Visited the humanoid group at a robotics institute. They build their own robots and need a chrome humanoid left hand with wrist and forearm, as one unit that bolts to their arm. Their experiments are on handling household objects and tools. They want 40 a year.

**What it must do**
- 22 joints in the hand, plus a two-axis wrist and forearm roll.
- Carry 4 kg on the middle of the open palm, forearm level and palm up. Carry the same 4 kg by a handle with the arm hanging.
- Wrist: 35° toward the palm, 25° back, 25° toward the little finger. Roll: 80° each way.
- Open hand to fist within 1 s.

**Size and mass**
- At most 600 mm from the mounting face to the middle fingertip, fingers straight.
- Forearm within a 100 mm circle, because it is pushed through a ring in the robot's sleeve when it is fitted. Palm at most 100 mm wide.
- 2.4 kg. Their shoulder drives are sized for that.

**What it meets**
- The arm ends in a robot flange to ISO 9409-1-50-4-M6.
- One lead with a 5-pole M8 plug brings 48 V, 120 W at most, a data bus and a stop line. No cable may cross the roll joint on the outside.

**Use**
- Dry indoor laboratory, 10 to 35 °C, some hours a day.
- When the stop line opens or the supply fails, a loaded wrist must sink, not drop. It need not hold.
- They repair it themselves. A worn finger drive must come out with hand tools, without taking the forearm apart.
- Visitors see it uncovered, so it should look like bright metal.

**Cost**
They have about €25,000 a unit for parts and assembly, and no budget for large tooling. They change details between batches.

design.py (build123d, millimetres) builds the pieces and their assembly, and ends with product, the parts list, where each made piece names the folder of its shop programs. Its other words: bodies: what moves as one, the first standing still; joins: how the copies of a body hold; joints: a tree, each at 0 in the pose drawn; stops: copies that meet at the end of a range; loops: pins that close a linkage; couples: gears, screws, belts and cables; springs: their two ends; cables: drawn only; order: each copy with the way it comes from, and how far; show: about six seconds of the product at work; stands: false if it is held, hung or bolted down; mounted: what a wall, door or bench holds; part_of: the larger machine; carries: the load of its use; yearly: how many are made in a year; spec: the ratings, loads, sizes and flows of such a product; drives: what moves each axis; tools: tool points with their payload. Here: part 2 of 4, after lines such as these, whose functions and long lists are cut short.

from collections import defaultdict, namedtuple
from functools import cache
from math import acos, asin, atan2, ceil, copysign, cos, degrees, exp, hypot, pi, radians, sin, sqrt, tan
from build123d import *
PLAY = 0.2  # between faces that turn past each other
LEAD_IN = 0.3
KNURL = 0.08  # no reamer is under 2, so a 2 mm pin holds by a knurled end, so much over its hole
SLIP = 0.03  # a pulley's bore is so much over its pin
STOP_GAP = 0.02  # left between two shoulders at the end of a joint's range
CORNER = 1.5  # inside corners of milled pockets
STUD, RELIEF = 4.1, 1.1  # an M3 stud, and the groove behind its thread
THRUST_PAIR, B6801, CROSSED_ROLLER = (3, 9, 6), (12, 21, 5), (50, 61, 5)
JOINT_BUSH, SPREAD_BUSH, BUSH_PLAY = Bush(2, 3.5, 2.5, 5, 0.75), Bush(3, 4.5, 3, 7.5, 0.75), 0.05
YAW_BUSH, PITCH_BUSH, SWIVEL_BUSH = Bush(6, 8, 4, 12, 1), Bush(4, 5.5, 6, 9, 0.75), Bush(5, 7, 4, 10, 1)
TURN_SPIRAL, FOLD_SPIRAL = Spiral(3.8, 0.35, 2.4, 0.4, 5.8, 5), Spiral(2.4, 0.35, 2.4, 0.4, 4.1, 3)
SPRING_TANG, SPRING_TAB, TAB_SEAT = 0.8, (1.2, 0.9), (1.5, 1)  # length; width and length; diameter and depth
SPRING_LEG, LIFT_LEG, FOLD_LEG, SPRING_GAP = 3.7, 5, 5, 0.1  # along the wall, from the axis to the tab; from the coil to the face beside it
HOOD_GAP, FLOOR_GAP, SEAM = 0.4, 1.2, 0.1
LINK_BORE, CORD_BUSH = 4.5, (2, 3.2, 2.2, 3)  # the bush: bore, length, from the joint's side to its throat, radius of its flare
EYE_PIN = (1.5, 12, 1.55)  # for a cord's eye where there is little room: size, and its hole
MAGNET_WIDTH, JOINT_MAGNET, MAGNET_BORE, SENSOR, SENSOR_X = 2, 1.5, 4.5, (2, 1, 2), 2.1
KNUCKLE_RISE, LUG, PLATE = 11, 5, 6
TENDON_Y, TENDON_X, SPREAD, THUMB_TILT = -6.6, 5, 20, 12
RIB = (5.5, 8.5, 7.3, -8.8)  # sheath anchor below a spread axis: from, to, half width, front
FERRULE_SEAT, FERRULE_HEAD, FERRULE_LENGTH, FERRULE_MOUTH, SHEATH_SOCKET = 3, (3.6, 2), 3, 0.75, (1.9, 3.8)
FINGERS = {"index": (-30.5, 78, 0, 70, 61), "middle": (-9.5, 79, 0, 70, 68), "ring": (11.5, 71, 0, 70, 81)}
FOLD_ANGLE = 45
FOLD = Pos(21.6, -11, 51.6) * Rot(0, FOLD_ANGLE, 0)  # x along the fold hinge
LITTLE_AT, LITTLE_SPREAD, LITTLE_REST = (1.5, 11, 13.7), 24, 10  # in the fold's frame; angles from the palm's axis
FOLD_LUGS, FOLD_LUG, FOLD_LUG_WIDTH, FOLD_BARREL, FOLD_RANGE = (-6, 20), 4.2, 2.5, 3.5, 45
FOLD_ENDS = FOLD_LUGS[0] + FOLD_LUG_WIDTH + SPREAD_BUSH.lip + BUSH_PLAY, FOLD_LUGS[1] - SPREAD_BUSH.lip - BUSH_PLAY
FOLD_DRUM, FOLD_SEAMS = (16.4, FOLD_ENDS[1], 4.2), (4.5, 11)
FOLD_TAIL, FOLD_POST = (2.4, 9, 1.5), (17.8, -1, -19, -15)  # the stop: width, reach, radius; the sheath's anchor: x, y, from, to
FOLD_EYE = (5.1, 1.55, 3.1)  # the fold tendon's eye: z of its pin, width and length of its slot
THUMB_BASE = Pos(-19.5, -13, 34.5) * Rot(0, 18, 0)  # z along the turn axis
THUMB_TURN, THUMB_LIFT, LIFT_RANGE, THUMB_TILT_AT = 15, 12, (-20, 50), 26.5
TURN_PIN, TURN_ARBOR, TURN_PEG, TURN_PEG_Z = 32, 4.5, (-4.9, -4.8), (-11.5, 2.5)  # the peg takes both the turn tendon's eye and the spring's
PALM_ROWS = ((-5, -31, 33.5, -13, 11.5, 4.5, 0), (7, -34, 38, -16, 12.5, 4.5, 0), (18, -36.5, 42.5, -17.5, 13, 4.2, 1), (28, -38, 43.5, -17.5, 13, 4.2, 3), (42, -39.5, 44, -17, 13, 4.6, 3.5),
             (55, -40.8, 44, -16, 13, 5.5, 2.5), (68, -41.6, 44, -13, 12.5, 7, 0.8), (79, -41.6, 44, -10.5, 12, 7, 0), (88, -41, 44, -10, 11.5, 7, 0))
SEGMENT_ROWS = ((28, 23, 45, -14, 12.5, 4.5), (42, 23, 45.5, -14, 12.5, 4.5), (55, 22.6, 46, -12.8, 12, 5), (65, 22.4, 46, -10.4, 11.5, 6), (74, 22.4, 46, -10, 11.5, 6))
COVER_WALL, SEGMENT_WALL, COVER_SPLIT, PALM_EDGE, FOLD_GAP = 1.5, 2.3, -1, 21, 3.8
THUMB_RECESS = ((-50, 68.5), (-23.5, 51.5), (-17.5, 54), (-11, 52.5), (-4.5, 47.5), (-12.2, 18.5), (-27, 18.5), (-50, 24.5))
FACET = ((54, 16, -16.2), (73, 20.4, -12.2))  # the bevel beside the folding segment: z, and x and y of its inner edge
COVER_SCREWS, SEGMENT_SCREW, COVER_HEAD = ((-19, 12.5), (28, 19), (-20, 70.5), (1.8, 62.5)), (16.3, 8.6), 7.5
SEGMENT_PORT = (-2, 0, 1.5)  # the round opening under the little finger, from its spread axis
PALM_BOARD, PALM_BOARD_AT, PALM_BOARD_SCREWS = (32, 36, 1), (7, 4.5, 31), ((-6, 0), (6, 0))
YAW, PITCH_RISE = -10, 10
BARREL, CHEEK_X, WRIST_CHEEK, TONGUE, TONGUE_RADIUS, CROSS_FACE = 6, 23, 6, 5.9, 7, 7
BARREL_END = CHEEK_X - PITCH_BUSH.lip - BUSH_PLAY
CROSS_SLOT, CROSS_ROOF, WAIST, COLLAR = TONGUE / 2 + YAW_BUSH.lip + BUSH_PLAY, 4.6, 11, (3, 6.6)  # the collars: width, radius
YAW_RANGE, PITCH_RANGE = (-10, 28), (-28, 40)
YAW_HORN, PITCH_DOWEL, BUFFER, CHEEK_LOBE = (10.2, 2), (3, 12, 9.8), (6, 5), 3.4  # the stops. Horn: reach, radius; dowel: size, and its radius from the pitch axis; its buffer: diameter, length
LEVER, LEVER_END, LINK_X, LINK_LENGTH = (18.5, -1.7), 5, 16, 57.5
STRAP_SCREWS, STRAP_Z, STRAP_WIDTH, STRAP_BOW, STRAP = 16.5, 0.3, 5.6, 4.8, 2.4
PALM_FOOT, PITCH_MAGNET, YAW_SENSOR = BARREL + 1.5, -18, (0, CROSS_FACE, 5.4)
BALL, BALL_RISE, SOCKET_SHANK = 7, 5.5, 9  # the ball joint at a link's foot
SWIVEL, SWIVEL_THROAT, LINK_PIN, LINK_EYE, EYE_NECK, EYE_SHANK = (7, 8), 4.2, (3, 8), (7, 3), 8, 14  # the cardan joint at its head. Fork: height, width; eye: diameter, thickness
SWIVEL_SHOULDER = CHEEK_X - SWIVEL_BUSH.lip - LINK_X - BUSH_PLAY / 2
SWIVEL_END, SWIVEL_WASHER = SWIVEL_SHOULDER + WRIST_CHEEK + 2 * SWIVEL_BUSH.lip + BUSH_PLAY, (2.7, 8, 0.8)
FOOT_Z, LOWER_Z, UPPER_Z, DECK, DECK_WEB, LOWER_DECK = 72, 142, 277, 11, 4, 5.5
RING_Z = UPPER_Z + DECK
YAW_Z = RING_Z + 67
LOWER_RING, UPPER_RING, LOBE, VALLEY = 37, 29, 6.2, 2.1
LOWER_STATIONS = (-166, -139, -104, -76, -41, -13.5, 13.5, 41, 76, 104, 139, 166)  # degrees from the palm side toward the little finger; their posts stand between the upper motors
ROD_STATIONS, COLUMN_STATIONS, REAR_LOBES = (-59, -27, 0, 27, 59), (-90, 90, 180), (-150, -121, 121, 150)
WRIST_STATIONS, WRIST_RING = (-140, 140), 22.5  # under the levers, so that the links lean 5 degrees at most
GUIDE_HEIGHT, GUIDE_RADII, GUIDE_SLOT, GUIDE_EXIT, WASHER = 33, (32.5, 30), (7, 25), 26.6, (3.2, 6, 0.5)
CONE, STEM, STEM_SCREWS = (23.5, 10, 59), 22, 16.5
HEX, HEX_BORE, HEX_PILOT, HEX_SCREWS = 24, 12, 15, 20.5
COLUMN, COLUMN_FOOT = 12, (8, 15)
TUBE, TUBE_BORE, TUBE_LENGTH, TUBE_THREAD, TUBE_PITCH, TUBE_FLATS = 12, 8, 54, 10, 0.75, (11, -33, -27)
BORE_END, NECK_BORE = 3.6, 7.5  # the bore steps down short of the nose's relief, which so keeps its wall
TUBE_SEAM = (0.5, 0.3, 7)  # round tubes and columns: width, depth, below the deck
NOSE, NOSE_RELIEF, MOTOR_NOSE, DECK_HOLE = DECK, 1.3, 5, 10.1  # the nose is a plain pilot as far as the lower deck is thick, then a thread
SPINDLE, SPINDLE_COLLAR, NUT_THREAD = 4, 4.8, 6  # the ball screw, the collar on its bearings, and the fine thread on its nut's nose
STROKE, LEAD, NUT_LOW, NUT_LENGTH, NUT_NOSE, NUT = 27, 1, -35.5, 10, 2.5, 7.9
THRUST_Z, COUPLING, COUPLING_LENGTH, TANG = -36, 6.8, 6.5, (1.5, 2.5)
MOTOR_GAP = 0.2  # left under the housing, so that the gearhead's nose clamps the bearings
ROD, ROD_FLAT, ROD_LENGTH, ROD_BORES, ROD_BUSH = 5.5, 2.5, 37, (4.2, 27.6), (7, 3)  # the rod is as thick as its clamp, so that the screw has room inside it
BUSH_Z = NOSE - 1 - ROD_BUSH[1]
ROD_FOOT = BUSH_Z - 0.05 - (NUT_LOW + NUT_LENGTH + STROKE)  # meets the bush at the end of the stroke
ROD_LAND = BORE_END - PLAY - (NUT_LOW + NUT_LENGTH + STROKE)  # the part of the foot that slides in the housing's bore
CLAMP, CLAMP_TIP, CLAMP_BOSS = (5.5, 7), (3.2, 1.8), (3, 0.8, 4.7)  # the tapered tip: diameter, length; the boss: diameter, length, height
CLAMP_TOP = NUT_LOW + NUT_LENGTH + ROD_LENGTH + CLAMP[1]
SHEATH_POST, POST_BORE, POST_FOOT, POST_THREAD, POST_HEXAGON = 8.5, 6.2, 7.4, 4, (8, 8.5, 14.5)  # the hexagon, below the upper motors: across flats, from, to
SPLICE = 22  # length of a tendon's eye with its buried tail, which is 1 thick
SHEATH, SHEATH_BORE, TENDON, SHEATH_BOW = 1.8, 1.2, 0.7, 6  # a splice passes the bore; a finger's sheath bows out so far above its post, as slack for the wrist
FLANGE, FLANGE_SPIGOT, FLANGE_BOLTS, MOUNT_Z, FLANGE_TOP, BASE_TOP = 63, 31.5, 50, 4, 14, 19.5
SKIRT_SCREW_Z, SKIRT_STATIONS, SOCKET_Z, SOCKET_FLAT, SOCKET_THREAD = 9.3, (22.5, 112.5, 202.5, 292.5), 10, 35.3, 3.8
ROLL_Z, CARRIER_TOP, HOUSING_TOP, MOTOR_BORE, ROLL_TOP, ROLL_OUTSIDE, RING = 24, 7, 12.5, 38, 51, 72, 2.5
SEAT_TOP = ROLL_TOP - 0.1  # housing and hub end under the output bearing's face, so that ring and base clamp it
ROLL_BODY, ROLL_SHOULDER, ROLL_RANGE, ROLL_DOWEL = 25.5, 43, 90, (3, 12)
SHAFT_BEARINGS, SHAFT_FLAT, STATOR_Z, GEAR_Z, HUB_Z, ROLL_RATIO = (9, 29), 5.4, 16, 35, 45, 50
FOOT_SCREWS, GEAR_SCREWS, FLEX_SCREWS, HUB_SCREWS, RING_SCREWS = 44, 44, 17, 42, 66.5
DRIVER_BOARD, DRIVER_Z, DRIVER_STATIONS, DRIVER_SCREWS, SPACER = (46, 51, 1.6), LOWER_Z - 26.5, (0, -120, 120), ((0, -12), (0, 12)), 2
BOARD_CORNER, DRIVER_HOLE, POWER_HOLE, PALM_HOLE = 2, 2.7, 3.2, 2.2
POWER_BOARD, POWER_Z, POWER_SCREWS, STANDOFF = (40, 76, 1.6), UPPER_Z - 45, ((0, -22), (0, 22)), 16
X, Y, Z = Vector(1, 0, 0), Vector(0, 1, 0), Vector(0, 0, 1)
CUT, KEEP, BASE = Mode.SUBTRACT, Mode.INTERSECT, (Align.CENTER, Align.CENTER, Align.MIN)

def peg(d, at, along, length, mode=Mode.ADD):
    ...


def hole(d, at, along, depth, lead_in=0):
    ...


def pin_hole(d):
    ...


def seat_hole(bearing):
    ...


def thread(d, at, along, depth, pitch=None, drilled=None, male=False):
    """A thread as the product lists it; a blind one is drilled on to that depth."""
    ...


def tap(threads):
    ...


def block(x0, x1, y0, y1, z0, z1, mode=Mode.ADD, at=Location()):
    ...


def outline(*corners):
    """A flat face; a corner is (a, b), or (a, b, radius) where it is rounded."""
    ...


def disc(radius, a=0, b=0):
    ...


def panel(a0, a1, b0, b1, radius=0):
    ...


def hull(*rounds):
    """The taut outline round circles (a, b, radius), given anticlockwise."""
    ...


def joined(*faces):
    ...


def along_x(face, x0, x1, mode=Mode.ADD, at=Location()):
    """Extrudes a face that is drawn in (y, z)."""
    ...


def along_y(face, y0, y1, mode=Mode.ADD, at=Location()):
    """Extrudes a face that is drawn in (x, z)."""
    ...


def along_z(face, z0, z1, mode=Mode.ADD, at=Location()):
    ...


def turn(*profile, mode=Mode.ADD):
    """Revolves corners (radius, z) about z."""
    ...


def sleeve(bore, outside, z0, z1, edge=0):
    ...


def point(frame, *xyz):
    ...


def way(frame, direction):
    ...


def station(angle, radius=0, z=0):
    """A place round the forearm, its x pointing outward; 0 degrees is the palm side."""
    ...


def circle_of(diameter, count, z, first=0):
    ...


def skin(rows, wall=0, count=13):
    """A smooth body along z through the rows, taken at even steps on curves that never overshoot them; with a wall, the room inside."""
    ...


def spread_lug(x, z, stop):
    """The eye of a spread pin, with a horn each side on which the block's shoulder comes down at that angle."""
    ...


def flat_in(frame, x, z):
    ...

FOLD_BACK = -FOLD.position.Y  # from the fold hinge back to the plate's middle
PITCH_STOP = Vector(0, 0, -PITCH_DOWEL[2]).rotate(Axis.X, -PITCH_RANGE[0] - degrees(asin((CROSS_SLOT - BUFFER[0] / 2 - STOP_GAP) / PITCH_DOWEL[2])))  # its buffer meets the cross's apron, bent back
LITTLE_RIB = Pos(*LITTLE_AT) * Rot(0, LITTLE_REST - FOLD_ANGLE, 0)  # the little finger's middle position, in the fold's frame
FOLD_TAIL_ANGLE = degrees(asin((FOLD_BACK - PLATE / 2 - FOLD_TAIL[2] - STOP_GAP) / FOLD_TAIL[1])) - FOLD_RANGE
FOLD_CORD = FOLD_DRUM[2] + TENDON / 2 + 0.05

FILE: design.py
def make_palm_segment():
    """Carries the little finger; x along the fold hinge."""
    x, y, z = LITTLE_AT
    half, (start, end), (d0, d1, drum), (tail, reach, tip), lean = PLATE / 2, FOLD_ENDS, FOLD_DRUM, FOLD_TAIL, radians(FOLD_TAIL_ANGLE)
    rib, web = lambda a, b: flat_in(LITTLE_RIB, a, b), FOLD_BARREL + 0.05
    nook = rib(0, -RIB[1])[0] - (rib(0, -RIB[1])[1] - web) / tan(radians(FOLD_ANGLE - LITTLE_REST))
    with BuildPart() as stop:  # meets the frame when folded
        root = FOLD_BARREL - 0.05
        revolve(outline((0, 0), (tail + 3, 0), (tail + 3, root), (tail, root, 2.1), (tail, 2 * reach), (0, 2 * reach)), Axis.X)
        along_x(hull((0, 0, root - 0.05), (reach * sin(lean), -reach * cos(lean), tip)), 0, tail + 3, KEEP)
    with BuildPart() as part:
        along_y(outline((0, SEAM / 2), (end, SEAM / 2), (end, 9, 3), (16, 13.4, 3), rib(RIB[2], -RIB[0]), rib(-RIB[2], -RIB[0]), rib(-RIB[2], -RIB[1]), (0, 2)), y - half, y + half)
        along_y(joined(panel(-4, 4, -RIB[1], 0), spread_lug(0, 0, SPREAD)), -half, half, at=LITTLE_RIB)
        block(-RIB[2], RIB[2], RIB[3], 0, -RIB[1], -RIB[0], at=LITTLE_RIB)  # square to the finger, so that its side tendons have equal levers
        along_x(disc(FOLD_SPIRAL.outside + PLAY), -5, 0, CUT)
        along_x(joined(disc(FOLD_BARREL), panel(0, y, SEAM / 2, web)), 0, end)
        along_y(outline((nook - 1, web - 0.5), (nook + 12, web - 0.5), (nook + 12, web), (nook, web, 2.1), rib(RIB[2], -RIB[1]), rib(0, -RIB[0])), y + RIB[3], y)  # a cutter's round between web and rib
        peg(2 * drum, (d0, 0, 0), X, d1 - d0)
        add(stop.part)
        for seam in FOLD_SEAMS:
            revolve(disc(0.8, seam, -FOLD_BARREL - 0.55).rotate(Axis.X, -70), Axis.X, 140, mode=CUT)  # ring seams
        peg(2 * FOLD_SPIRAL.arbor, (start, 0, 0), X, -start)
        block(start, 0, -3, 3, -FOLD_SPIRAL.slot / 2, FOLD_SPIRAL.slot / 2, CUT)
        hole(pin_hole(SPREAD_BUSH.bore), (end, 0, 0), -X, end - start, LEAD_IN)
        hole(SPREAD_BUSH.outside, (x, y - half, z), Y, PLATE, LEAD_IN)
        for k in (-1, 0, 1):
            seat, down = point(LITTLE_RIB, k * TENDON_X, TENDON_Y, -RIB[1]), way(LITTLE_RIB, -Z)
            hole(FERRULE_SEAT, seat, -down, RIB[1] - RIB[0])
            hole(FERRULE_HEAD[0] + 0.1, seat, down, 20)
        hole(2.5, (SEGMENT_SCREW[0], y - half, SEGMENT_SCREW[1]), Y, PLATE)
        pin, wide, long = FOLD_EYE
        along_y(panel(FOLD_POST[0] - wide / 2, FOLD_POST[0] + wide / 2, pin - long / 2, pin + long / 2, wide / 2 - 0.01), y - half, y + half, CUT)
        hole(EYE_PIN[2], (end, y, pin), -X, EYE_PIN[1] + 0.1)
    return part.part


LITTLE_HOME = FOLD * Pos(*LITTLE_AT) * Rot(0, LITTLE_SPREAD - FOLD_ANGLE, 0)


@cache
def palm_shell():
    """Both palm covers as one, cut from the skin."""
    def beyond_fold(gap, edge):
        corner = edge, sum(flat_in(FOLD, 0, -gap)) - edge
        return outline(corner, (60, sum(corner) - 60), (60, 100), (edge, 100))

    def facet(wall):
        loft([Pos(0, wall, z) * outline((x - 2, y - 1.6), (x + 7, y + 5.6), (x + 7, y - 5), (x - 2, y - 5)) for z, x, y in FACET], ruled=True, mode=CUT)

    with BuildPart() as room:
        add(skin(PALM_ROWS, COVER_WALL, 10))
        facet(COVER_WALL + 0.3)
        along_y(beyond_fold(-1, PALM_EDGE - COVER_WALL), -30, 30, CUT)
        along_y(outline((-50, 70.5), (-24, 53.6), (-29, 16.5), (-50, 22.5)), -30, COVER_SPLIT + COVER_WALL + 0.3, CUT)
    with BuildPart() as part:
        add(skin(PALM_ROWS, 0, 10))
        high, low = (FINGERS[name][1] + 5.5 for name in ("index", "ring"))
        along_y(outline((-45, -3), (-30.5, 0), (-29.6, 8.5, 2), (0, 6.3), (29.6, 8.5, 3), (30.5, -1), (50, -4.5), (50, low), (-0.8, low, 2), (-4.5, high, 4), (-45, high)), -30, 30, KEEP)
        add(room.part, mode=CUT)
        along_y(beyond_fold(0.3, PALM_EDGE), -30, 30, CUT)
        facet(0)
        along_x(outline((-15, -FOLD_GAP - 2), (0, -FOLD_GAP), (4, -FOLD_GAP), (7.5, 0), (-15, 0)), -1, 40, CUT, FOLD)
        block(FOLD_LUGS[0], 2, -10, FOLD_BACK, -FOLD_GAP, FOLD_LUG + 0.4, CUT, FOLD)
        middle = Vector(-22, 36)
        loft([Plane.XZ.offset(-y).location * outline(*((*tuple(middle + (Vector(c) - middle) * grow)[:2], 2) for c in THUMB_RECESS)) for y, grow in ((COVER_SPLIT + 0.3, 1), (-12, 1.02), (-20, 1.24))], ruled=True, mode=CUT)
        along_y(outline(flat_in(THUMB_BASE, -8.2, -22), flat_in(THUMB_BASE, 0, -22), flat_in(THUMB_BASE, 0, 22.5), flat_in(THUMB_BASE, -8.2, 22.5)), -9, 4, CUT)
        for (x, z, *_), floor in ((FINGERS["index"], -2), (FINGERS["ring"], -4.5)):
            block(-15, 15, -7.6, 9, floor, 12, CUT, Pos(x, 0, z))
        for x, z, *_ in FINGERS.values():
            block(-15, 8, -9.3, 0, 0, 12, CUT, Pos(x, 0, z))  # the side tendons stand off the knuckle in a fist
        block(FOLD_POST[0] - 1, FOLD_POST[0] + 1, -FOLD_CORD - 0.2, 0, -9, 0, CUT, FOLD)  # for the fold tendon
        for half, front, top in ((30, 4, 12), (33, COVER_SPLIT, 3)):
            block(-half, half, front, 20, -10, top, CUT)  # open behind for the wrist's levers and their screws
        block(-3.4, 2, 2.4, FOLD_BACK + 3.4, -1, 7, CUT, FOLD)
        block(FOLD_LUGS[0] - 2.5, FOLD_LUGS[0], FOLD_BACK - 3.3, FOLD_BACK + 3.3, 0, FOLD_LUG + 0.4, CUT, FOLD)
        for x in FOLD_LUGS:
            block(x - 0.4, x + FOLD_LUG_WIDTH + 0.4, -FOLD_LUG - 0.4, FOLD_BACK + 3.3, -FOLD_LUG - 0.4, FOLD_LUG + 0.4, CUT, FOLD)
    return part.part


@cache
def segment_shell():
    """Both covers of the folding segment as one, in the palm's frame."""
    with BuildPart() as part:
        add(skin(SEGMENT_ROWS, 0, 7))
        add(skin(SEGMENT_ROWS, SEGMENT_WALL, 7), mode=CUT)
        block(-30, 30, -30, 30, 5.5, 40, CUT, LITTLE_HOME)
        block(-15, 15, -7.6, 9, -2, 12, CUT, LITTLE_HOME)
        block(-15, 15, -20, -7.4, 5.2, 25, CUT, FOLD * LITTLE_RIB)  # for the finger in a fist
        hole(SPREAD_BUSH.bore, point(LITTLE_HOME, *SEGMENT_PORT), -Y, 20)
        block(-8, 8, -9.2, 0, -9, 12, CUT, FOLD * LITTLE_RIB)  # and for its side tendons
        along_x(outline((-15, FOLD_GAP + 2), (0, FOLD_GAP), (4, FOLD_GAP), (7.5, 0.3), (30, 0.3), (30, -40), (-15, -40)), -30, 50, CUT, FOLD)
        block(-20, 5.4, 1.6, FOLD_BACK + 3.4, 0, 8.6, CUT, FOLD)
        block(-20, 5.4, 3.4, FOLD_BACK + 3.4, 0, 14, CUT, FOLD)
        along_x(disc(FOLD_LUG + 0.3), FOLD_LUGS[0], 0.2, CUT, FOLD)
        along_x(disc(FOLD_LUG + 0.4), FOLD_DRUM[0] - 0.4, FOLD_LUGS[1] + FOLD_LUG_WIDTH + 0.4, CUT, FOLD)
        block(FOLD_POST[0] - 1, FOLD_POST[0] + 1, -6, 4, 0, FOLD_DRUM[2] + 1.2, CUT, FOLD)  # for the fold tendon
    return part.part


def cover(shell, rows, screws, side):
    """The half of a shell on one side of the frame, with a boss for each screw: in front to screw into, behind to sink the head in."""
    with BuildPart() as bosses:
        for x, z in screws:
            peg(5 if side < 0 else 7, (x, side * PLATE / 2, z), side * Y, 20)
        add(skin(rows, COVER_WALL / 2, 10 if rows is PALM_ROWS else 7), mode=KEEP)
    with BuildPart() as part:
        add(shell)
        block(-60, 60, COVER_SPLIT + side * SEAM / 2, side * 40, -20, 110, KEEP)
        add(bosses.part)
        for x, z in screws:
            hole(1.7 if side < 0 else 2.6, (x, 0, z), side * Y, 9 if side < 0 else 20)
            if side > 0:
                hole(4.8, (x, COVER_HEAD, z), Y, 20)
    return part.part


def make_palm_cover(): return cover(palm_shell(), PALM_ROWS, COVER_SCREWS, -1)
def make_back_cover(): return cover(palm_shell(), PALM_ROWS, COVER_SCREWS, 1)
def make_segment_cover(): return cover(segment_shell(), SEGMENT_ROWS, [flat_in(FOLD, *SEGMENT_SCREW)], -1)
def make_segment_back_cover(): return cover(segment_shell(), SEGMENT_ROWS, [flat_in(FOLD, *SEGMENT_SCREW)], 1)


def make_ferrule():  # the sheath is bonded in its socket, and the tendon leaves by a round mouth; its flange bears on z = 0
    (head, high), (socket, depth), top = FERRULE_HEAD, SHEATH_SOCKET, FERRULE_LENGTH
    r, bore = FERRULE_SEAT / 2 + 0.01, SHEATH_BORE / 2
    with BuildPart() as part:
        turn((bore, top, FERRULE_MOUTH), (r - 0.15, top), (r, top - 0.15), (r, 0), (head / 2, 0), (head / 2, -high), (socket / 2, -high), (socket / 2, depth - high), (bore, depth - high))
    return part.part


# ---------------------------------------------------------------- Wrist
CROSS_THREADS = [thread(2, (side * STRAP_SCREWS, -CROSS_FACE, STRAP_Z), Y, CROSS_FACE - CROSS_SLOT) for side in (-1, 1)]


def make_wrist_cross():
    """Origin on the yaw axis; its two barrels lie on the pitch axis, and the sheaths pass between them."""
    slot, apron, (collar, collar_radius) = CROSS_SLOT, STRAP_SCREWS + 3.2, COLLAR
    horn = PITCH_RISE + PITCH_STOP.rotate(Axis.X, PITCH_RANGE[1]).Z + BUFFER[0] / 2 + STOP_GAP
    with BuildPart() as part:
        peg(2 * BARREL, (-BARREL_END, 0, PITCH_RISE), X, 2 * BARREL_END)
        along_y(joined(hull((0, 0, 6.5), (WAIST - 1.5, CROSS_ROOF, 1.5), (1.5 - WAIST, CROSS_ROOF, 1.5)), panel(-WAIST, WAIST, CROSS_ROOF, PITCH_RISE)), -CROSS_FACE, CROSS_FACE)
        along_y(outline((-apron, STRAP_Z - 3, 2), (apron, STRAP_Z - 3, 2), (apron, PITCH_RISE), (-apron, PITCH_RISE)), -CROSS_FACE, -slot)
        block(-apron, apron, -slot, 0, PITCH_RISE - collar_radius - 0.1, PITCH_RISE)
        for side in (-1, 1):
            peg(2 * collar_radius, (side * WAIST, 0, PITCH_RISE), side * X, collar)
            block(side * (BARREL_END - BUFFER[1] - 0.4), side * BARREL_END, 0, PITCH_DOWEL[2] + 0.5, horn, PITCH_RISE + 2.5)  # stops the wrist bent forward
        along_y(panel(-WAIST, WAIST, 6.5, 25, CORNER), -10, -slot - 0.6, CUT)
        block(-sum(YAW_HORN) - PLAY, sum(YAW_HORN) + PLAY, -slot, slot, -10, CROSS_ROOF, CUT)
        along_z(panel(-9.2, 9.2, -slot, slot, CORNER), -10, TONGUE_RADIUS + 0.6, CUT)
        hole(YAW_BUSH.outside, (0, -CROSS_FACE, 0), Y, 2 * CROSS_FACE)
        for side in (-1, 1):
            hole(pin_hole(PITCH_BUSH.bore), (side * BARREL_END, 0, PITCH_RISE), -side * X, BARREL_END + 1)
        hole(3.1, (PITCH_MAGNET, 0, PITCH_RISE + BARREL), -Z, 2.4)
        tap(CROSS_THREADS)
    return part.part


def make_wrist_strap():
    """Holds the sheaths to the cross; its ends lie on y = 0."""
    end, land = STRAP_SCREWS + 3, STRAP_SCREWS - 2.6
    with BuildPart() as part:
        bow = [(-land, 0), (2.4 - land, -STRAP_BOW, 2), (land - 2.4, -STRAP_BOW, 2), (land, 0)]
        back = [(land + 1.4, -STRAP), (land - 1, -STRAP_BOW - STRAP, 4), (1 - land, -STRAP_BOW - STRAP, 4), (-land - 1.4, -STRAP)]
        along_z(outline((-end, 0), *bow, (end, 0), (end, -STRAP), *back, (-end, -STRAP)), -STRAP_WIDTH / 2, STRAP_WIDTH / 2)
        along_y(panel(-end, end, -STRAP_WIDTH / 2 - 0.1, STRAP_WIDTH / 2 + 0.1, 2.6), -10, 1, KEEP)
        with Locations(Plane.XZ.offset(STRAP_BOW + STRAP)), GridLocations(2, 2.4, 10, 2):
            Box(1.1, 1.1, 0.7, rotation=(0, 0, 45), mode=CUT)  # woven face
        for side in (-1, 1):
            hole(2.3, (side * STRAP_SCREWS, 1, 0), -Y, 5)
            hole(4.4, (side * STRAP_SCREWS, -STRAP, 0), -Y, 5)
    return part.part


SPINE_PILOT, SPINE_BORE, SPINE_EXIT, SCALLOP = 11, 7, 46, 8
SPINE_THREADS = [thread(3, p, Z, 7.2, drilled=9.2) for p in circle_of(STEM_SCREWS, 4, 0, 45)]


def make_wrist_spine():
    """Stands on the upper deck; its tongue holds the yaw pin, and has a horn each side on which the cross stops."""
    (base, neck, shoulder), top, (reach, tip) = CONE, YAW_Z - RING_Z, YAW_HORN
    with BuildPart() as part:
        turn((0, -2), (SPINE_PILOT / 2 - 0.32, -2), (SPINE_PILOT / 2 - 0.02, -1.7), (SPINE_PILOT / 2 - 0.02, 0), (STEM / 2, 0), (STEM / 2, GUIDE_HEIGHT), (base, GUIDE_HEIGHT), (base, GUIDE_HEIGHT + 1.5), (neck, shoulder), (0, shoulder))
        horns = [Vector(side * reach, CROSS_ROOF - tip - STOP_GAP).rotate(Axis.Z, -angle) for side, angle in zip((-1, 1), YAW_RANGE)]
        tongue = panel(-TONGUE_RADIUS, TONGUE_RADIUS, shoulder, top), disc(TONGUE_RADIUS, 0, top), *(hull((0, top, CROSS_ROOF - 0.5), (horn.X, top + horn.Y, tip)) for horn in horns)
        along_y(joined(*tongue), -TONGUE / 2, TONGUE / 2)
        hole(pin_hole(YAW_BUSH.bore), (0, TONGUE / 2, top), -Y, TONGUE, LEAD_IN)
        hole(SPINE_BORE, (0, 0, -2), Z, SPINE_EXIT + 6)  # way for the palm's cable
        hole(6, (0, 0, SPINE_EXIT), Y, 30)
        for s in WRIST_STATIONS:
            along_z(joined(disc(SCALLOP, WRIST_RING), panel(WRIST_RING, 30, -SCALLOP, SCALLOP)), GUIDE_HEIGHT, shoulder, CUT, station(s))  # room for a link
        tap(SPINE_THREADS)
    return part.part


LINK_BAR = LINK_LENGTH - EYE_SHANK - SOCKET_SHANK
LINK_THREADS = [thread(3, (0, 0, 0), -Z, STUD, male=True), thread(3, (0, 0, LINK_BAR), Z, STUD, male=True)]


def make_wrist_link():
    with BuildPart() as part:
        end = [(0, -STUD), (1.15, -STUD), (1.5, 0.35 - STUD), (1.5, -RELIEF), (1.15, -RELIEF), (1.15, 0), (2.25, 0)]
        turn(*end, *((r, LINK_BAR - z) for r, z in end[::-1]))
    return part.part


EYE_THREADS = [thread(3, (0, 0, -EYE_SHANK), Z, STUD + 0.8, drilled=STUD + 1.6)]


def make_link_eye():  # z along the link, y along its pin
    outside, thick = LINK_EYE
    with BuildPart() as part:
        along_y(joined(disc(outside / 2), panel(-thick / 2, thick / 2, -EYE_NECK, 0)), -thick / 2, thick / 2)
        peg(4.5, (0, 0, -EYE_SHANK), Z, EYE_SHANK - EYE_NECK)
        hole(LINK_PIN[0] + SLIP, (0, -thick / 2, 0), Y, thick)
        tap(EYE_THREADS)
    return part.part


SWIVEL_THREADS = [thread(2.5, (0, 0, SWIVEL_END), -Z, 6, drilled=6.8)]


def make_link_swivel():
    """A fork for a link's eye, whose pin along y takes the wrist's yaw, on a journal along z that takes its pitch."""
    (high, wide), r, gap = SWIVEL, SWIVEL_BUSH.bore / 2 - 0.005, LINK_EYE[1] / 2 + BUSH_PLAY
    with BuildPart() as part:
        along_y(joined(disc(high / 2), panel(-high / 2, high / 2, 0, SWIVEL_SHOULDER)), -wide / 2, wide / 2)
        block(-high, high, -gap, gap, -high, SWIVEL_THROAT, CUT)
        turn((0, SWIVEL_SHOULDER), (r, SWIVEL_SHOULDER), (r, SWIVEL_END - LEAD_IN), (r - LEAD_IN, SWIVEL_END), (0, SWIVEL_END))
        hole(pin_hole(LINK_PIN[0]), (0, wide / 2, 0), -Y, wide, LEAD_IN)
        tap(SWIVEL_THREADS)
    return part.part


def make_rod_guide():
    """The half frustum on the upper deck, in whose slots the rods run. Behind it the wrist's links stand free."""
    (low, high), (width, height) = GUIDE_RADII, GUIDE_SLOT
    with BuildPart() as part:
        turn((20.5, 0), (low, 0), (low - 0.3, 12), (high, GUIDE_HEIGHT - 0.6, 0.5), (high - 0.6, GUIDE_HEIGHT), (STEM / 2 + PLAY, GUIDE_HEIGHT), (STEM / 2 + PLAY, GUIDE_HEIGHT - 3), (20.5, GUIDE_HEIGHT - 6))
        for s in ROD_STATIONS:
            along_x(panel(-width / 2, width / 2, -5, height, 1.5), UPPER_RING - 3.6, 40, CUT, station(s))
            hole(FERRULE_SEAT + 0.1, point(station(s), GUIDE_EXIT, 0, GUIDE_HEIGHT), -Z, 4)
            along_y(outline((GUIDE_EXIT - 0.9, height - 1), (UPPER_RING + 0.6, height - 1), (GUIDE_EXIT + 1.2, GUIDE_HEIGHT - 3), (GUIDE_EXIT - 0.9, GUIDE_HEIGHT - 3)), -0.9, 0.9, CUT, station(s))  # for the tendon
        turn((high + 0.1, height + 1.5), (low, height + 0.3), (low, height + 2.3), mode=CUT)  # the crease under its top band
        for a, b in zip(ROD_STATIONS, ROD_STATIONS[1:]):
            for s, side in ((a, 1), (b, -1)):
                along_x(outline((0, -1), (side * (width / 2 + 0.1), -1), (side * (width / 2 + 1.7), height - 2), (0, height - 2)), high - 0.4, 40, CUT, station(s))  # the ribs taper upward
        along_z(panel(-40, 40, 3, 40) - disc(STEM / 2 + 3.5), -1, GUIDE_HEIGHT + 1, CUT)
        for s in COLUMN_STATIONS[:2]:
            along_z(panel(UPPER_RING - 3.9, 45, -3.9, 3.9, 3.5), -1, GUIDE_HEIGHT + 1, CUT, station(s))  # for the column's screw and its key
            peg(2.8, station(s, UPPER_RING - 6.2).position, -Z, 2)  # clocks it on the deck
    return part.part


def make_sheath_clip():
    """Gathers three sheaths, which run along z."""
    with BuildPart() as part:
        along_z(panel(-2, 2, -5, 5, 1.8), -2.75, 2.75)
        for k in (-1, 0, 1):
            hole(SHEATH + 0.2, (0, k * 2.9, -3), Z, 6)
    return part.part


# ---------------------------------------------------------------- Forearm frame
UPPER_SEATS = [station(s, UPPER_RING).position for s in ROD_STATIONS] + [station(s, WRIST_RING).position for s in WRIST_STATIONS]
UPPER_DECK_THREADS = [thread(TUBE_THREAD, seat + Z * LOWER_DECK, Z, DECK - LOWER_DECK, TUBE_PITCH) for seat in UPPER_SEATS]
DECK_NOTCH = 4.1, 1.5  # in the front lobe: width, height
DECK_PORT = 19.5  # radius at which the leads pass the lower deck

def make_upper_deck():
    lobes = [station(s, UPPER_RING).position for s in sorted(ROD_STATIONS + COLUMN_STATIONS + REAR_LOBES)]
    valleys = [(a + b) / 2 + (a + b).normalized() * sqrt((LOBE + VALLEY) ** 2 - ((b - a) / 2).length ** 2) for a, b in zip(lobes, lobes[1:] + lobes[:1])]
    with BuildPart() as part:
        with BuildSketch():
            with BuildLine():
                for before, lobe, after, onward in zip(valleys[-1:] + valleys, lobes, valleys, lobes[1:] + lobes[:1]):
                    start, end, next_start = (c + (v - c).normalized() * LOBE for c, v in ((lobe, before), (lobe, after), (onward, after)))
                    ThreePointArc(start, lobe + lobe.normalized() * LOBE, end)
                    ThreePointArc(end, after - after.normalized() * VALLEY, next_start)
            make_face()
        extrude(amount=DECK)
        with BuildSketch() as recess:
            Circle(21)
            split(bisect_by=Plane.XZ.offset(-10.5))
            fillet(recess.vertices().group_by(Axis.Y)[-1], 6.5)
        extrude(amount=DECK - DECK_WEB, mode=CUT)
        hole(SPINE_PILOT, (0, 0, DECK), -Z, DECK, LEAD_IN)
        for t in SPINE_THREADS:
            hole(3.4, t["from"], Z, DECK)
        for seat in UPPER_SEATS:
            hole(DECK_HOLE, seat, Z, LOWER_DECK, LEAD_IN)
        for s in COLUMN_STATIONS:
            hole(4.5, station(s, UPPER_RING).position, Z, DECK)
            hole(7.6, station(s, UPPER_RING, DECK).position, -Z, 4.4)
        for s in COLUMN_STATIONS[:2]:
            hole(3, station(s, UPPER_RING - 6.2, DECK).position, -Z, 2.4)
        block(UPPER_RING, 40, -DECK_NOTCH[0] / 2, DECK_NOTCH[0] / 2, 0, DECK_NOTCH[1], CUT, station(0))
        tap(UPPER_DECK_THREADS)
    return part.part


def make_lower_deck():  # each actuator is plugged in, slid into its notch, and clamped there by its post
    half = DECK_HOLE / 2
    with BuildPart() as part:
        sleeve(0, 2 * LOWER_RING + 13, 0, LOWER_DECK)
        hole(HEX_PILOT, (0, 0, 0), Z, LOWER_DECK, LEAD_IN)
        for p in circle_of(HEX_SCREWS, 6, 0, 30):
            hole(3.4, p, Z, LOWER_DECK)
        for s in COLUMN_STATIONS:
            hole(3.4, station(s, UPPER_RING).position, Z, LOWER_DECK, 1.66)
        for s in DRIVER_STATIONS:
            along_z(panel(DECK_PORT - 3.5, DECK_PORT + 3.5, -11, 11, 2.1), 0, LOWER_DECK, CUT, station(s))
        for s in LOWER_STATIONS:
            along_z(joined(disc(half, LOWER_RING), panel(LOWER_RING, 50, -half, half)), 0, LOWER_DECK, CUT, station(s))
    return part.part


COLUMN_Z = LOWER_Z + LOWER_DECK
COLUMN_LENGTH = UPPER_Z - COLUMN_Z
COLUMN_THREADS = [thread(3, (0, 0, 0), Z, 7.5, drilled=9.5), thread(4, (0, 0, COLUMN_LENGTH), -Z, 9, drilled=12)]
BOARD_COLUMN_THREADS = COLUMN_THREADS + [thread(3, (1 - COLUMN / 2, 0, POWER_Z + z - COLUMN_Z), X, COLUMN - 1) for _, z in POWER_SCREWS]


def tube_seam(top):
    width, depth, below = TUBE_SEAM
    turn((TUBE / 2 - depth, top - below - width / 2), (TUBE, top - below - width / 2), (TUBE, top - below + width / 2), (TUBE / 2 - depth, top - below + width / 2), mode=CUT)


def column(threads):
    r, (foot, high) = COLUMN / 2, COLUMN_FOOT
    with BuildPart() as part:
        turn((0, 0), (foot / 2, 0), (foot / 2, high), (r, high + 1), (r, COLUMN_LENGTH - 0.3), (r - 0.3, COLUMN_LENGTH), (0, COLUMN_LENGTH))  # slim where a spanner takes the posts beside it
        tube_seam(COLUMN_LENGTH)
        for t in threads[2:]:
            block(-r - 1, 1 - r, -r, r, t["from"][2] - 4, t["from"][2] + 4, CUT)
        tap(threads)
    return part.part


def make_column(): return column(COLUMN_THREADS)
def make_board_column(): return column(BOARD_COLUMN_THREADS)


HEX_LENGTH = LOWER_Z - FOOT_Z
HEX_THREADS = ([thread(3, p, along, 7.5, drilled=9.5) for z, along in ((0, Z), (HEX_LENGTH, -Z)) for p in circle_of(HEX_SCREWS, 6, z, 30)]
               + [thread(2.5, station(s, HEX / 2, DRIVER_Z + z - FOOT_Z).position, way(station(s), -X), (HEX - HEX_BORE) / 2 + 0.2) for s in DRIVER_STATIONS for _, z in DRIVER_SCREWS])


def make_forearm_spine():  # hexagon bar, which carries the driver boards on three flats
    pilot = HEX_PILOT / 2 - 0.02
    with BuildPart() as part:
        with BuildSketch():
            RegularPolygon(HEX / 2, 6, major_radius=False)
        extrude(amount=HEX_LENGTH)
        for z, k in ((0, -1), (HEX_LENGTH, 1)):
            turn((0, z), (pilot, z), (pilot, z + k * 1.2), (pilot - 0.3, z + k * 1.5), (0, z + k * 1.5))
        hole(HEX_BORE, (0, 0, -2), Z, HEX_LENGTH + 4)
        tap(HEX_THREADS)
    return part.part


# ---------------------------------------------------------------- Ball-screw actuator
NECK_Z = LOWER_DECK - NOSE_RELIEF
HOUSING_THREADS = [thread(TUBE_THREAD, (0, 0, NECK_Z), Z, NOSE - NECK_Z, TUBE_PITCH, male=True), thread(TUBE_THREAD, (0, 0, -TUBE_LENGTH), Z, MOTOR_NOSE + 1, TUBE_PITCH)]
SLEEVE_Z = (MOTOR_NOSE - TUBE_LENGTH - MOTOR_GAP, THRUST_Z - THRUST_PAIR[2])


def make_actuator_housing():
    """Everything in it is on its axis, so it is screwed home on its shoulder at any angle."""
    r, nose, seat, low, bush, (across_flats, z0, z1) = TUBE / 2, TUBE_THREAD / 2, THRUST_PAIR[1] / 2, -TUBE_LENGTH, ROD_BUSH[0] / 2, TUBE_FLATS
    with BuildPart() as part:
        turn((2.9, NOSE), (nose - 0.5, NOSE), (nose, NOSE - 0.5), (nose, LOWER_DECK), (nose - 0.5, LOWER_DECK), (nose - 0.5, NECK_Z), (nose, NECK_Z), (nose, 0), (r, 0), (r, low + 0.3), (r - 0.3, low),
             (seat, low), (seat, THRUST_Z), (TUBE_BORE / 2, THRUST_Z), (TUBE_BORE / 2, BORE_END), (NECK_BORE / 2, BORE_END), (NECK_BORE / 2, BUSH_Z),
             (bush, BUSH_Z), (bush, BUSH_Z + ROD_BUSH[1]), (2.9, BUSH_Z + ROD_BUSH[1]))
        tube_seam(0)
        hole(9.3, (0, 0, low), Z, MOTOR_NOSE + 2.6)
        tap(HOUSING_THREADS[1:])
        for side in (-1, 1):
            block(side * across_flats / 2, side * TUBE, -r, r, z0, z1, CUT)  # for a spanner
    return part.part


def make_rod_bush():  # its flat keeps rod and nut from turning
    r, outside = ROD / 2 + 0.01, ROD_BUSH[0] / 2 + 0.015
    with BuildPart() as part:
        sleeve(0, 2 * outside, 0, ROD_BUSH[1], 0.2)
        with BuildSketch() as bore:
            Circle(r)
            split(bisect_by=Plane.YZ.offset(-ROD_FLAT - 0.03))
            fillet(bore.vertices().group_by(Axis.X)[0], 0.8)
        extrude(amount=ROD_BUSH[1], mode=CUT)
    return part.part


def make_bearing_sleeve():  # the gearhead's nose clamps the thrust bearings through it
    with BuildPart() as part:
        sleeve(7.3, THRUST_PAIR[1] - 0.06, *SLEEVE_Z, 0.2)
    return part.part


COUPLING_THREADS = [thread(3, (0, 0, 0), -Z, COUPLING_LENGTH)]


def make_coupling():  # screws onto the ball screw; its slot takes the motor's flats and no thrust
    r, low, (width, depth) = COUPLING / 2, -COUPLING_LENGTH, TANG
    with BuildPart() as part:
        turn((1.5, 0), (2.2, 0), (2.2, -0.5), (r, -0.5), (r, low + 0.3), (r - 0.3, low), (1.5, low))
        block(-width / 2 - 0.05, width / 2 + 0.05, -5, 5, low, low + depth, CUT)
    return part.part


ROD_THREADS = [thread(NUT_THREAD, (0, 0, 0), Z, 3.4, 0.5), thread(3, (0, 0, ROD_LENGTH), -Z, 5)]


def make_rod():
    """Screws onto the nut, and loads it along its axis only; the ball screw runs up into it."""
    r, land, foot = ROD / 2 - 0.015, TUBE_BORE / 2 - 0.02, NECK_BORE / 2 - 0.05
    with BuildPart() as part:
        turn((0, 0), (land, 0), (land, ROD_LAND - (land - foot)), (foot, ROD_LAND), (foot, ROD_FOOT), (r, ROD_FOOT), (r, ROD_LENGTH - 0.2), (r - 0.2, ROD_LENGTH), (0, ROD_LENGTH))
        block(-ROD_FLAT, -5, -5, 5, ROD_FOOT, ROD_LENGTH, CUT)
        hole(NUT_THREAD - 0.5, (0, 0, 0), Z, ROD_BORES[0])
        hole(SPINDLE + 0.1, (0, 0, 0), Z, ROD_BORES[1])
        hole(2.5, (0, 0, 0), Z, ROD_LENGTH)
        tap(ROD_THREADS)
    return part.part


CLAMP_SEAT = Vector(CLAMP_BOSS[1] / 2, 0, CLAMP_BOSS[2])
CLAMP_THREADS = [thread(3, (0, 0, 0), -Z, STUD, male=True), thread(2, CLAMP_SEAT, -X, CLAMP[0] / 2 + CLAMP_SEAT.X)]


def make_tendon_clamp():
    """The tendon's spliced eye lies round the boss, on the rod's axis. The screw seats on the boss and keeps it there; its head stays within the body's circle."""
    r, high, (boss, length, z) = CLAMP[0] / 2, CLAMP[1], CLAMP_BOSS
    with BuildPart() as part:
        turn((0, -STUD), (1.15, -STUD), (1.5, 0.35 - STUD), (1.5, -RELIEF), (1.15, -RELIEF), (1.15, 0), (r, 0), (r, high - CLAMP_TIP[1]), (CLAMP_TIP[0] / 2, high), (0, high))
        block(-length / 2, 5, -5, 5, z - boss / 2 - 1.6, high, CUT)
        peg(boss, CLAMP_SEAT, -X, length)
        tap(CLAMP_THREADS[1:])
    return part.part


POST_CEILING = CLAMP_TOP + STROKE + SPLICE - LOWER_DECK
POST_HEIGHT = POST_CEILING + POST_THREAD
POST_THREADS = [thread(TUBE_THREAD, (0, 0, 0), Z, NOSE - LOWER_DECK + 0.7, TUBE_PITCH), thread(3, (0, 0, POST_HEIGHT), -Z, POST_THREAD)]


def make_sheath_post():  # the nut that holds a finger's actuator in the lower deck, and its sheath's anchor. Eye and splice stay inside it over the whole stroke
    r, s, (across_flats, low, high) = TUBE / 2, SHEATH_POST / 2, POST_HEXAGON
    with BuildPart() as part:
        turn((0, 0), (r, 0), (r, low), (s - 1, low), (s - 1, high), (s, high), (s, POST_HEIGHT - 0.3), (s - 0.3, POST_HEIGHT), (0, POST_HEIGHT))
        with BuildSketch(Plane.XY.offset(low)):
            RegularPolygon(across_flats / 2, 6, major_radius=False)
        extrude(amount=high - low)
        hole(9.3, (0, 0, 0), Z, POST_FOOT)
        hole(POST_BORE, (0, 0, 0), Z, POST_CEILING)
        tap(POST_THREADS)
    return part.part


ADJUSTER_SHANK, ADJUSTER_HEAD, ADJUSTER_FLATS = 5.7, 6, (4, 2.5)
ADJUSTER_THREADS = [thread(3, (0, 0, 0), -Z, ADJUSTER_SHANK, male=True)]


def make_adjuster():  # the sheath stands 5 deep in its head
    low, high, bore = -ADJUSTER_SHANK, ADJUSTER_HEAD, SHEATH_BORE / 2
    with BuildPart() as part:
        turn((bore, low + 0.25), (bore + 0.25, low), (1.15, low), (1.5, low + 0.35), (1.5, -RELIEF), (1.15, -RELIEF), (1.15, 0), (2.25, 0), (2.25, high - 0.3), (1.95, high), (0.95, high), (0.95, 1), (bore, 1))
        for side in (-1, 1):
            block(-5, 5, side * ADJUSTER_FLATS[0] / 2, side * 5, high - ADJUSTER_FLATS[1], high, CUT)  # for a spanner
    return part.part


# ---------------------------------------------------------------- Base and forearm roll
SKIRT_SINK, HUB_SINK, FOOT_TOP = 9.6, 3.5, ROLL_Z + ROLL_TOP - FOOT_Z
FOOT_SINK, CARRIER_RECESS = CARRIER_TOP + 0.9, CARRIER_TOP + 1.2  # the foot's pilot ends clear of the recess's floor, so that only its rim seats
LEAD_STATION, LEAD_GROOVE = -150, 19.6  # where the leads of motor and encoder leave
STOP_SPOT, HOME_SPOT = (station(s, RING_SCREWS / 2).position for s in (0, 180))
FLANGE_THREADS = [thread(4, station(s, FLANGE / 2, SKIRT_SCREW_Z).position, way(station(s), -X), 9.2, drilled=11.5) for s in SKIRT_STATIONS]


def make_base_flange():
    """The tool's side of ISO 9409-1-50-4-M6: spigot, four through holes and the dowel's hole. It is bolted to the arm first, and the hand is then set over it."""
    r, spigot = FLANGE / 2 - 0.08, FLANGE_SPIGOT / 2 - 0.01
    with BuildPart() as part:
        turn((12, 0), (spigot - 0.5, 0), (spigot, 0.5), (spigot, MOUNT_Z), (r, MOUNT_Z), (r, FLANGE_TOP - 0.8), (r - 0.8, FLANGE_TOP), (12, FLANGE_TOP))
        hole(6, station(0, FLANGE_BOLTS / 2).position, Z, FLANGE_TOP)
        for p in circle_of(FLANGE_BOLTS, 4, FLANGE_TOP, 45):
            hole(6.6, p, -Z, FLANGE_TOP)
            hole(11, p, -Z, 6.4)
        block(0, 40, -4.5, 4.5, SOCKET_Z - 4.2, FLANGE_TOP, CUT, station(180))  # for the supply socket and its cable
        tap(FLANGE_THREADS)
    return part.part


SOCKET_AT = Plane(station(180, SOCKET_FLAT, SOCKET_Z).position, x_dir=X, z_dir=Y).location
ROLL_BASE_THREADS = [thread(8, SOCKET_AT.position, -Y, SOCKET_FLAT - FLANGE / 2 + 0.3, 0.75)]


def make_roll_base():
    """Clamps the output bearing to the hub; its skirt goes over the flange, and its groove stops the roll."""
    r, skirt, low, top = ROLL_OUTSIDE / 2, FLANGE / 2, MOUNT_Z + 0.3, ROLL_Z + 1.3
    with BuildPart() as part:
        turn((5.5, top), (15.68, top), (15.98, top - 0.3), (15.98, ROLL_Z), (26.5, ROLL_Z), (26.5, BASE_TOP), (r - 0.3, BASE_TOP), (r, BASE_TOP - 0.3), (r, low), (skirt + LEAD_IN, low), (skirt, low + LEAD_IN),
             (skirt, FLANGE_TOP), (12, FLANGE_TOP), (5.5, FLANGE_TOP + 6.5))
        for p in circle_of(HUB_SCREWS, 6, FLANGE_TOP, 30):
            hole(3.4, p, Z, 15)
            hole(6.2, p, Z, HUB_SINK)
        for s in SKIRT_STATIONS:
            hole(4.3, station(s, r, SKIRT_SCREW_Z).position, way(station(s), -X), 6, (SKIRT_SINK - 4.3) / 2)
        with BuildSketch(Plane.XY.offset(BASE_TOP)):
            SlotArc(Edge.make_circle(RING_SCREWS / 2, start_angle=-90 - ROLL_RANGE, end_angle=-90 + ROLL_RANGE), ROLL_DOWEL[0] + 0.1)
        extrude(amount=-2.5, mode=CUT)
        hole(3.1, HOME_SPOT + Z * BASE_TOP, -Z, MAGNET_WIDTH)
        block(SOCKET_FLAT, 40, -10, 10, 0, 30, CUT, station(180))
        tap(ROLL_BASE_THREADS)
    return part.part


def lead_slot(inner, z0, z1):
    along_z(panel(inner, LEAD_GROOVE + 2, -2.2, 2.2, 2.1), z0, z1, CUT, station(LEAD_STATION))


ROLL_HOUSING_THREADS = ([thread(3, p, Z, 7.5, drilled=9.5) for p in circle_of(FOOT_SCREWS, 6, HOUSING_TOP)] + [thread(3, p, -Z, 6, drilled=7.6) for p in circle_of(GEAR_SCREWS, 6, GEAR_Z)]
                        + [thread(2.5, p, -Z, SEAT_TOP - ROLL_SHOULDER) for p in circle_of(RING_SCREWS, 6, SEAT_TOP, 30)])


def make_roll_housing():
    """Its waist backs the ends of the twelve finger motors against a knock."""
    r, bore, seat, race, low = ROLL_OUTSIDE / 2, MOTOR_BORE / 2, seat_hole(B6801) / 2, CROSSED_ROLLER[1] / 2, HOUSING_TOP
    web, floor, waist = SHAFT_BEARINGS[1], ROLL_TOP - CROSSED_ROLLER[2], LOWER_RING - TUBE / 2 - PLAY
    with BuildPart() as part:
        turn((bore + 0.5, low), (ROLL_BODY, low), (ROLL_BODY, GEAR_Z - 3), (waist, GEAR_Z + 3), (waist, ROLL_SHOULDER), (r, ROLL_SHOULDER), (r, SEAT_TOP), (race + LEAD_IN, SEAT_TOP), (race, SEAT_TOP - LEAD_IN), (race, floor), (race - 2, floor),
             (race - 2, HUB_Z - 1), (race - 3.5, HUB_Z - 2.5), (race - 3.5, GEAR_Z + 2), (25, GEAR_Z + 2), (25, GEAR_Z), (seat - 1, GEAR_Z), (seat - 1, web + B6801[2]), (seat, web + B6801[2]), (seat, web + LEAD_IN), (seat + LEAD_IN, web),
             (bore - 1, web), (bore - 1, STATOR_Z + 8), (bore, STATOR_Z + 8), (bore, low + 0.5))
        lead_slot(10, low, web - 1)  # the encoder's lead passes the stator
        hole(pin_hole(ROLL_DOWEL[0]), STOP_SPOT + Z * ROLL_SHOULDER, Z, 10)
        hole(1.2, HOME_SPOT + Z * ROLL_SHOULDER, Z, 10)
        tap(ROLL_HOUSING_THREADS)
    return part.part


def make_bearing_carrier():
    """Closes the motor. The shaft's upper bearing floats in its H7 seat, clear of the lip; the lower one locates the rotor."""
    pilot, seat, low = MOTOR_BORE / 2 - 0.02, B6801[1] / 2, SHAFT_BEARINGS[0] - PLAY
    end = SHAFT_BEARINGS[0] + B6801[2]
    with BuildPart() as part:
        turn((seat - 1, CARRIER_RECESS), (16, CARRIER_RECESS), (16, CARRIER_TOP), (ROLL_BODY, CARRIER_TOP), (ROLL_BODY, HOUSING_TOP), (pilot, HOUSING_TOP), (pilot, end - 0.4), (pilot - 0.4, end), (seat + LEAD_IN, end), (seat, end - LEAD_IN), (seat, low), (seat - 1, low))
        for p in circle_of(FOOT_SCREWS, 6, CARRIER_TOP):
            hole(3.4, p, Z, 10)
        lead_slot(16.6, CARRIER_TOP, end)
    return part.part


def make_rotor_shaft():
    low, high = SHAFT_BEARINGS
    r, top, collar = B6801[0] / 2 + 0.005, GEAR_Z + 4, 7.49
    with BuildPart() as part:
        turn((4.5, low + 0.3), (4.8, low), (r - 0.3, low), (r, low + 0.3), (r, low + B6801[2]), (collar - 0.3, low + B6801[2]), (collar, low + B6801[2] + 0.3), (collar, high - 0.3), (collar - 0.3, high), (r, high), (r, top - 0.3), (r - 0.3, top),
             (4.8, top), (4.5, top - 0.3))
        block(SHAFT_FLAT, 10, -10, 10, GEAR_Z + 0.3, top, CUT)  # drives the wave generator
    return part.part


HUB_FLOOR, SLEEVE = ROLL_TOP - 1.5, 8.4


def make_cable_sleeve():
    """Stands in the hub, and runs through the whole of the spinning shaft into the foot."""
    r, end, head = SLEEVE / 2, FOOT_TOP + 2, HUB_FLOOR + 1.2
    with BuildPart() as part:
        turn((3.2, end + 0.5), (3.5, end), (r - 0.3, end), (r, end + 0.3), (r, HUB_FLOOR), (5.3, HUB_FLOOR), (5.3, head), (4.2, head), (3.2, head - 1))
    return part.part


HUB_THREADS = [thread(2.5, p, -Z, HUB_FLOOR - HUB_Z) for p in circle_of(FLEX_SCREWS, 6, HUB_FLOOR)] + [thread(3, p, -Z, SEAT_TOP - HUB_Z) for p in circle_of(HUB_SCREWS, 6, SEAT_TOP, 30)]


def make_output_hub():
    """Its spigot centres the flexspline on the output bearing."""
    r, floor, bore, spigot, end = CROSSED_ROLLER[0] / 2 - 0.01, ROLL_TOP - CROSSED_ROLLER[2], SLEEVE / 2 + 0.05, 5.49, HUB_Z - 2.3
    with BuildPart() as part:
        turn((bore, end), (spigot - LEAD_IN, end), (spigot, end + LEAD_IN), (spigot, HUB_Z), (r + 1.7, HUB_Z), (r + 1.7, floor), (r, floor), (r, SEAT_TOP - 0.4), (r - 0.4, SEAT_TOP), (16.3, SEAT_TOP), (16, SEAT_TOP - 0.3), (16, HUB_FLOOR), (bore, HUB_FLOOR))
        tap(HUB_THREADS)
    return part.part


def make_bearing_ring():
    """The stop's dowel passes through it, and the home switch looks through it."""
    with BuildPart() as part:
        sleeve(CROSSED_ROLLER[1] - 4, ROLL_OUTSIDE, ROLL_TOP, ROLL_TOP + RING)
        for p in circle_of(RING_SCREWS, 6, ROLL_TOP, 30):
            hole(2.9, p, Z, RING)
        for p in (STOP_SPOT, HOME_SPOT):
            hole(3.2, p + Z * ROLL_TOP, Z, RING)
    return part.part


def make_forearm_foot():
    """Carries the forearm's spine on the roll housing."""
    bore, pilot, rim = SLEEVE / 2 + PLAY, HEX_PILOT / 2, ROLL_BODY + 1.2
    with BuildPart() as part:
        turn((bore, FOOT_SINK), (15.68, FOOT_SINK), (15.98, FOOT_SINK - 0.3), (15.98, CARRIER_TOP), (rim, CARRIER_TOP), (rim, FOOT_TOP + 0.3), (rim - 0.3, FOOT_TOP), (pilot + LEAD_IN, FOOT_TOP), (pilot, FOOT_TOP + LEAD_IN), (pilot, FOOT_TOP + 1.7), (bore, FOOT_TOP + 1.7))
        for p in circle_of(HEX_SCREWS, 6, FOOT_SINK, 30):
            hole(3.4, p, -Z, 10, 1.66)
        for p in circle_of(FOOT_SCREWS, 6, FOOT_TOP):
            hole(3.4, p, Z, 10, 1.66)  # sunk, so that the driver boards pass over them
        lead_slot(16.6, FOOT_TOP, CARRIER_TOP)
    return part.part


# ---------------------------------------------------------------- Boards
def board(size, screws, d):
    width, height, thickness = size
    with BuildPart() as part:
        along_z(panel(-width / 2, width / 2, -height / 2, height / 2, BOARD_CORNER), 0, thickness)
        for x, y in screws:
            hole(d, (x, y, 0), Z, thickness)
    return part.part


def make_driver_board(): return board(DRIVER_BOARD, DRIVER_SCREWS, DRIVER_HOLE)
def make_power_board(): return board(POWER_BOARD, POWER_SCREWS, POWER_HOLE)
def make_palm_board(): return board(PALM_BOARD, PALM_BOARD_SCREWS, PALM_HOLE)


# ---------------------------------------------------------------- Bought parts
@cache
def ring(bore, outside, z0, z1, edge=0):
    with BuildPart() as part:
        sleeve(bore, outside, z0, z1, edge)
    return part.part


def inner_ring(size): return ring(size[0], round(size[0] + 0.32 * (size[1] - size[0]), 1), 0, size[2])
def outer_ring(size): return ring(round(size[0] + 0.32 * (size[1] - size[0]), 1) + 0.1, size[1], 0, size[2], 0.15)


@cache
def flanged_bush(size):
    """Its flange lies on z = 0; the bore is that after pressing."""
    bore, outside, length, flange, lip = size
    r, s, low = bore / 2 + 0.02, outside / 2 + 0.02, lip - length
    with BuildPart() as part:
        turn((r, low), (s - 0.15, low), (s, low + 0.3), (s, 0), (flange / 2, 0), (flange / 2, lip), (r, lip))
    return part.part


def make_cord_bush():  # flared like a trumpet toward the joint, at z = 0
    bore, length, throat, flare = CORD_BUSH
    with BuildPart() as part:
        peg(LINK_BORE - 0.04, (0, 0, 0), Z, length)
        revolve(Plane.XZ.location * disc(flare, bore / 2 + flare, throat), Axis.Z, mode=KEEP)
    return part.part


@cache
def knurled_pin(d, length, knurl):
    """Smooth but for the end at z = length, which goes in last."""
    r, s, edge = d / 2, (d + KNURL) / 2, d / 10
    with BuildPart() as part:
        turn((0, 0), (r - edge, 0), (r, edge), (r, length - knurl), (s, length - knurl + 0.1), (s, length - 0.1), (s - 0.1, length), (0, length))
    return part.part


@cache
def dowel(d, length):
    r, edge = d / 2 + 0.003, d / 10  # m6
    with BuildPart() as part:
        turn((0, 0), (r - edge, 0), (r, edge), (r, length - edge), (r - edge, length), (0, length))
    return part.part


@cache
def screw(standard, d, length):
    """Origin under the head, or in the top of a countersunk one."""
    across, high, key = {"ISO4762": {2: (3.8, 2, 1.5), 2.5: (4.5, 2.5, 2), 3: (5.5, 3, 2.5), 4: (7, 4, 3)}, "ISO7380": {2.5: (4.7, 1.4, 1.5), 3: (5.7, 1.65, 2)},
                         "ISO10642": {3: (6.7, 1.86, 2), 4: (8.96, 2.48, 2.5)}, "ISO7045": {2: (4, 1.6, 1.3)}, "TAPPING": {2.2: (4.2, 1.8, 1.3)}}[standard][d]
    r, s, tip = d / 2, across / 2, 0.8 * d if standard == "TAPPING" else 0.12 * d
    head = {"ISO4762": [(r, 0), (s, 0), (s, 0.9 * high), (s - 0.1 * high, high)], "ISO10642": [(r, -high), (s, 0)]}.get(standard, [(r, 0), (s, 0), (s, 0.2 * high), (0.8 * s, 0.7 * high), (0.5 * s, high)])
    top = head[-1][1]
    with BuildPart() as part:
        turn((0, -length), (max(r - tip, 0.2), -length), (r, tip - length), *head, (0, top))
        with BuildSketch(Plane.XY.offset(top)):
            RegularPolygon(key / 2, 6, major_radius=False)
        extrude(amount=-0.55 * high, mode=CUT)
    return part.part


@cache
def hexagon(across, high, bore, stud=0):
    with BuildPart() as part:
        with BuildSketch():
            RegularPolygon(across / 2, 6, major_radius=False)
        extrude(amount=high)
        hole(bore, (0, 0, high), -Z, 7 if stud else high)
        if stud:
            peg(bore, (0, 0, 0), -Z, stud)
    return part.part


@cache
def spiral_spring(spiral, slot_at, tip, eye=0):
    """On z = 0, anticlockwise from a tang in the arbor's slot, at that angle. It ends in a leg with a tab along x at the tip, or in an eye of that bore round the tip."""
    width, thick, arbor, slot, outside, turns = spiral
    first, last, tip, (narrow, reach) = arbor + thick / 2 + 0.02, outside - thick / 2, Vector(tip), SPRING_TAB
    end = degrees(atan2(tip.Y, tip.X) - (0 if eye else acos(last / tip.length)))
    sweep = 360 * turns + (end - slot_at + 180) % 360 - 180
    steps = 2 * ceil(sweep / 120)
    at = lambda k, off: Vector(first + (last - first) * k / steps + off, 0).rotate(Axis.Z, slot_at + sweep * k / steps)
    coil = [Edge.make_three_point_arc(at(k, off), at(k + 1, off), at(k + 2, off)) for off in (-thick / 2, thick / 2) for k in range(0, steps, 2)]
    leg = tip - at(steps, 0)
    with BuildPart() as part:
        along_z(Face(Wire([*coil, *(Edge.make_line(at(k, -thick / 2), at(k, thick / 2)) for k in (0, steps))])), 0, width)
        block(arbor - SPRING_TANG, arbor + thick, slot / 2 - thick - 0.01, slot / 2 - 0.01, 0, width, at=Rot(0, 0, slot_at))
        if eye:
            peg(eye + 2 * thick, tip, Z, width)
            hole(eye, tip, Z, width)
        else:
            block(-thick / 4, leg.length + thick / 2, 0.01 - thick / 2, thick / 2 - 0.01, 0, width, at=Pos(at(steps, 0)) * Rot(0, 0, degrees(atan2(leg.Y, leg.X))))
            block(-thick / 2, thick / 2 + reach, -thick / 2, thick / 2, (width - narrow) / 2, (width + narrow) / 2, at=Pos(tip))
    return part.part


def leg_tip(spiral, wall, along):
    return wall - spiral.thick / 2 - 0.02, along + spiral.thick / 2


def joint_spring(joint, bend, spiral=None, leg=SPRING_LEG):
    """As it sits in a joint that is bent so far; its x is the joint's back."""
    spiral = spiral or joint.spiral
    return spiral_spring(spiral, -bend, leg_tip(spiral, joint.wall, leg))


FOLD_TIP = leg_tip(FOLD_SPIRAL, FOLD_BACK - PLATE / 2 - 0.05, FOLD_LEG)
TURN_TIP = tuple(Vector(TURN_PEG).rotate(Axis.Z, THUMB_TURN))[:2]
